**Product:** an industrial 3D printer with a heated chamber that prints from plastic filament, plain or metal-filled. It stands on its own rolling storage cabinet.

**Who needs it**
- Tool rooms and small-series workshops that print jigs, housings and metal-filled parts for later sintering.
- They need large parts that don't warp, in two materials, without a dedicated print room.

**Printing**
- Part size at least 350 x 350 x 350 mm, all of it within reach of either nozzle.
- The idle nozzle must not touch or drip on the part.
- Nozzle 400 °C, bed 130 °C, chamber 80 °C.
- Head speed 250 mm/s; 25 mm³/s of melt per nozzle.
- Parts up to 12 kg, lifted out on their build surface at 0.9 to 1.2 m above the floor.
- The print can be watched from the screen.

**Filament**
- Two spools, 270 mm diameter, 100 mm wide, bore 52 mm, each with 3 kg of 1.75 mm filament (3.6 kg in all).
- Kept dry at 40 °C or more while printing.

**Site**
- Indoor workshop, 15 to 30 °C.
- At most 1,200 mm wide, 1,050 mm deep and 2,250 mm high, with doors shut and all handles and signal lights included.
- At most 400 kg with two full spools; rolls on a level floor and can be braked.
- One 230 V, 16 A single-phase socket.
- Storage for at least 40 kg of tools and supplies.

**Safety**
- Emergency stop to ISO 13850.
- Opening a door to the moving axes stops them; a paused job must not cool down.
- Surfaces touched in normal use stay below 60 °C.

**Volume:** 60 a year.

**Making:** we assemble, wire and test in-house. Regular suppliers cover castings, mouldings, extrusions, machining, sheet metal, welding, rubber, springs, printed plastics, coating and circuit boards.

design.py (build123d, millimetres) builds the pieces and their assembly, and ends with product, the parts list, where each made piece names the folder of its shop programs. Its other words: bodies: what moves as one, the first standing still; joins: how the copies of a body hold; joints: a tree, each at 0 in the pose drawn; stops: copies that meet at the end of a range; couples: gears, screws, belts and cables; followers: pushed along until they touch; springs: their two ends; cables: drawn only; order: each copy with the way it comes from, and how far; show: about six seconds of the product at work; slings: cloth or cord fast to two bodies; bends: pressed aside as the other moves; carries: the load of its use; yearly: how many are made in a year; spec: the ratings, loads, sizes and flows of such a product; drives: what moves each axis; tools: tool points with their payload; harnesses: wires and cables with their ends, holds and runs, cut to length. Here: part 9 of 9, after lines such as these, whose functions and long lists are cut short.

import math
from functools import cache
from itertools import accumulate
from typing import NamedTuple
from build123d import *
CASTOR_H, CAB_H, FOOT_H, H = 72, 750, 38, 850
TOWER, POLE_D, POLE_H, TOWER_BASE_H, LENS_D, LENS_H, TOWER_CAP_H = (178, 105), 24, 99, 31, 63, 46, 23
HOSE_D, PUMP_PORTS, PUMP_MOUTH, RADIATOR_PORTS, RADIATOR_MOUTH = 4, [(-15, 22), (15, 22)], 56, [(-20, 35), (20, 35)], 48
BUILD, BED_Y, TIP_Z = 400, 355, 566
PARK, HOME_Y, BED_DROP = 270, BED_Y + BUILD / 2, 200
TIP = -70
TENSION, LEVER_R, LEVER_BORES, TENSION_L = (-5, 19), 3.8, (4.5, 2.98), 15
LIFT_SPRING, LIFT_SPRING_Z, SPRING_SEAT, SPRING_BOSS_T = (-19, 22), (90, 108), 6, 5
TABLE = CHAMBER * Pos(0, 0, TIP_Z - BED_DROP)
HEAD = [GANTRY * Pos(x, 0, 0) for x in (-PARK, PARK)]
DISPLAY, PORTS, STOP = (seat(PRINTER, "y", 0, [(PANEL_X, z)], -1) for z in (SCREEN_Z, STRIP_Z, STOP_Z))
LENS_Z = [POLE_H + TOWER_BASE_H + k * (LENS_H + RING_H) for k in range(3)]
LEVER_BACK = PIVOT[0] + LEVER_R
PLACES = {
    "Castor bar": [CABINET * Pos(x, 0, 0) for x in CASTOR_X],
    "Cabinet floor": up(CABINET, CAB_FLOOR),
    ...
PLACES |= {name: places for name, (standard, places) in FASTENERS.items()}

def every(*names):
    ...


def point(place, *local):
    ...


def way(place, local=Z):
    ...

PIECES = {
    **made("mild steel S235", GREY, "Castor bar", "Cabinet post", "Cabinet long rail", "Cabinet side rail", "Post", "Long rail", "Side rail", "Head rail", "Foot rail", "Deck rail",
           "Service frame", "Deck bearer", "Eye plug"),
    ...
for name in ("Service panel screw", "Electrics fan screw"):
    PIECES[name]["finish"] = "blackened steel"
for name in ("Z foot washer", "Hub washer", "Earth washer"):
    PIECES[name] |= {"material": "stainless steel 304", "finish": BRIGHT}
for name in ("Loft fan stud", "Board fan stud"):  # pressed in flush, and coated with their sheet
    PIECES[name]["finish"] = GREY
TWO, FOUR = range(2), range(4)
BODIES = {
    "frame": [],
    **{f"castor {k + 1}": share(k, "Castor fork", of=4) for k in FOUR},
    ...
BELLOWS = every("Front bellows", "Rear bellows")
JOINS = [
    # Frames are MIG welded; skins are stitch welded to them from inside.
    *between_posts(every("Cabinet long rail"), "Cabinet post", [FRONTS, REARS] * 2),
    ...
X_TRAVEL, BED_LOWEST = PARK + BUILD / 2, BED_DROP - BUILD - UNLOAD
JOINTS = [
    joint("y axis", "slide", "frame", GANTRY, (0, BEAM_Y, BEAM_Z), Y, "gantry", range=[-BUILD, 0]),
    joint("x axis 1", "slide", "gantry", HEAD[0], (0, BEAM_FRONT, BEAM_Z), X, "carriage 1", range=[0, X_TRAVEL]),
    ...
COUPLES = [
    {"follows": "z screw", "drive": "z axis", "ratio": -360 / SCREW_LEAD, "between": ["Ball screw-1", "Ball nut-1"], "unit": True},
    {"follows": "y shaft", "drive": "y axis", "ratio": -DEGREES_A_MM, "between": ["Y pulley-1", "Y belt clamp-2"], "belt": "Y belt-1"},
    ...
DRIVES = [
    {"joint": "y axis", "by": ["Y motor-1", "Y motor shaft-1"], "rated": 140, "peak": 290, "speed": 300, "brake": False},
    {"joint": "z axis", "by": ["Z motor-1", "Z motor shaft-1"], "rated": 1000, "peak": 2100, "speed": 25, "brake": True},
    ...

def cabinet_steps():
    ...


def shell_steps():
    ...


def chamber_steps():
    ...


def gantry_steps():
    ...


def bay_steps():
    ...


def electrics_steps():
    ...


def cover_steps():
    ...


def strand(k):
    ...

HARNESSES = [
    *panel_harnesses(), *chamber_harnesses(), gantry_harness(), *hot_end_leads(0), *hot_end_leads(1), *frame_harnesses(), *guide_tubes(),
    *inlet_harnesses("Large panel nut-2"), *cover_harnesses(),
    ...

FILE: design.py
SPRINGS = [each for k in TWO for each in [
    {"copy": f"Lift spring-{k + 1}", "from": [f"head {k + 1}", point(HEAD[k], *LIFT_SPRING, LIFT_SPRING_Z[0])], "to": [f"carriage {k + 1}", point(HEAD[k], *LIFT_SPRING, LIFT_SPRING_Z[1])]},
    {"copy": f"Pinch spring-{k + 1}", "from": [f"lever {k + 1}", point(HEAD[k], LEVER_BACK, *TENSION)], "to": [f"head {k + 1}", point(HEAD[k], LEVER_BACK + TENSION_L, *TENSION)]}]]

product = {
    "name": "Industrial filament printer on a cabinet",
    "yearly": 60,
    "pieces": PIECES,
    "bodies": BODIES,
    "joins": JOINS,
    "joints": JOINTS,
    "couples": COUPLES,
    "followers": [{"joint": f"lift {n}", "between": [f"Lift hook-{n}", f"Lift cam-{n}"], "toward": -1} for n in (1, 2)],
    "stops": [{"joint": f"lift {n}", "at": 0, "between": [f"Lift cap-{n}", f"Stop bolt-{n}"]} for n in (1, 2)],
    "springs": SPRINGS,
    "bends": [*(["Slot brush-1", copy] for copy in every("Cold sleeve", "Cartridge", "Thermocouple")), *([f"Wiper lip-{n}", f"Nozzle-{n}"] for n in (1, 2))],
    "slings": [*([copy, "frame", "gantry"] for copy in [*BELLOWS, "Y chain-1"]), *([f"X chain-{n}", "gantry", f"carriage {n}"] for n in (1, 2))],
    "drives": DRIVES,
    "tools": [{"on": "Build glass-1", "at": point(TABLE, 0, BED_Y, 0), "payload_kg": 15},
              *({"on": f"Nozzle-{k + 1}", "at": point(HEAD[k], 0, 0, TIP), "payload_kg": 0} for k in TWO)],
    "carries": [{"on": ["Build glass-1"], "newtons": 150}, {"on": ["Drawer-1"], "newtons": 250}, {"on": ["Drawer-2"], "newtons": 250}],
    # Supplies: 230 V 16 A from the inlet, through main switch and breaker, to the 24 V 20 A supply and the heater contactor; 5 V 5 A from the controller.
    # Contactor and solid-state relays: bed pad 1000 W, two chamber heaters 700 W, bay heater 150 W. The chamber's two fans are fed ahead of the contactor, and run on after any stop.
    # Controller: six stepper drivers, Z brake, two cartridges 70 W, two servos, four fans, pump, filter, lamp, door lock, tower;
    # inputs for four home sensors, two feed sensors, two thermocouples, the thermistors of four heaters and of the chamber's air, the coolant's level and flow,
    # and the two stop bolts, by which each nozzle probes the glass for the bed's map and its own offset.
    # Stop button: two channels to the safety relay. Its output, which the air probe's limit also breaks, holds the contactor and the controller's force-guided relays K1 (cartridges), K2 and K3.
    # Door lock and hatch switch: one channel holds K2 and the other K3, in series in the drivers' supply; an open guard stops the axes and leaves all heat on.
    # The front button resets the safety relay through the break contacts of K1, K2, K3 and the contactor, so not if one has welded; the controller reads those of K2 and K3 at each opening.
    # Computer: screen, network, USB socket, the chamber's camera, and the nozzle camera through the Y chain.
    # Coolant, water and inhibited glycol in equal parts: from the pump through the radiator, the left head and the right head, back to the pump's tank.
    "cables": [strand(k) for k in TWO],
    "harnesses": HARNESSES,
    "order": [*cabinet_steps(), *shell_steps(), *chamber_steps(), *gantry_steps(), *bay_steps(), *electrics_steps(), *cover_steps()],
    "show": [
        {"move": {"door": 110, "hatch": 100, "cam 2": 180}, "seconds": 1},
        {"move": {"z axis": BED_DROP - 1, "x axis 1": 100, "y axis": -370}, "seconds": 1},
        {"move": {"x axis 1": 440, "feed 1": 360, "spool 1": 20}, "seconds": 0.8},
        {"move": {"y axis": -100, "feed 1": 720, "spool 1": 40}, "seconds": 0.7},
        {"move": {"x axis 1": 0, "z axis": BED_DROP - 10}, "seconds": 0.6},
        {"move": {"cam 1": 180, "cam 2": 0}, "seconds": 0.4},
        {"move": {"x axis 2": -400, "y axis": -350, "feed 2": 720, "spool 2": -40}, "seconds": 1},
        {"move": {"x axis 2": 0, "y axis": 0, "z axis": BED_LOWEST}, "seconds": 1.2}],
    "spec": {
        "size": [None, None, CASTOR_H + CAB_H + FOOT_H + H + LENS_Z[2] + LENS_H + TOWER_CAP_H],
        "grams": 290000,
        "volts": 230, "watts": 2900,
        "hot": {**dict.fromkeys(every("Heater block", "Cartridge"), 450), **dict.fromkeys(every("Chamber heater"), 160), "Bed heater-1": 150, "Bay heater-1": 70},
        "work": [{"drive": "z axis", "by": "motor", "out": "z axis", "travel": BUILD, "newtons": 300, "rated": 1000},
                 {"drive": "y axis", "by": "motor", "out": "y axis", "travel": BUILD, "newtons": 40, "rated": 140},
                 *({"drive": f"x axis {n}", "by": "motor", "out": f"x axis {n}", "travel": X_TRAVEL, "newtons": 15, "rated": 47} for n in (1, 2))],
        "flows": [{"of": "water", "bar": 0.8, "bore": 2.5, **{key: point(PLACES["Pump"][0], x, PUMP_MOUTH - 2, z) for key, (x, z) in zip(("in", "out"), PUMP_PORTS)}}],
        "mates": [["Column-1", "22 hole", point(STOP[0]), way(STOP[0])], ["Connector plate-1", "22 hole", point(PLACES["Isolator"][0]), way(PLACES["Isolator"][0])],
                  ["X motor bracket-1", "NEMA 17 mount"], ["Z motor bridge-1", "NEMA 23 mount"],
                  ["Y motor bracket-1", "NEMA 23 mount"], ["Bed carrier-1", "nut housing 16", point(PLACES["Ball nut"][0]), [0, 0, -1]], ["Deck-1", "FK 12 mount"], ["Z plate-1", "rail bed 15"]]},
}
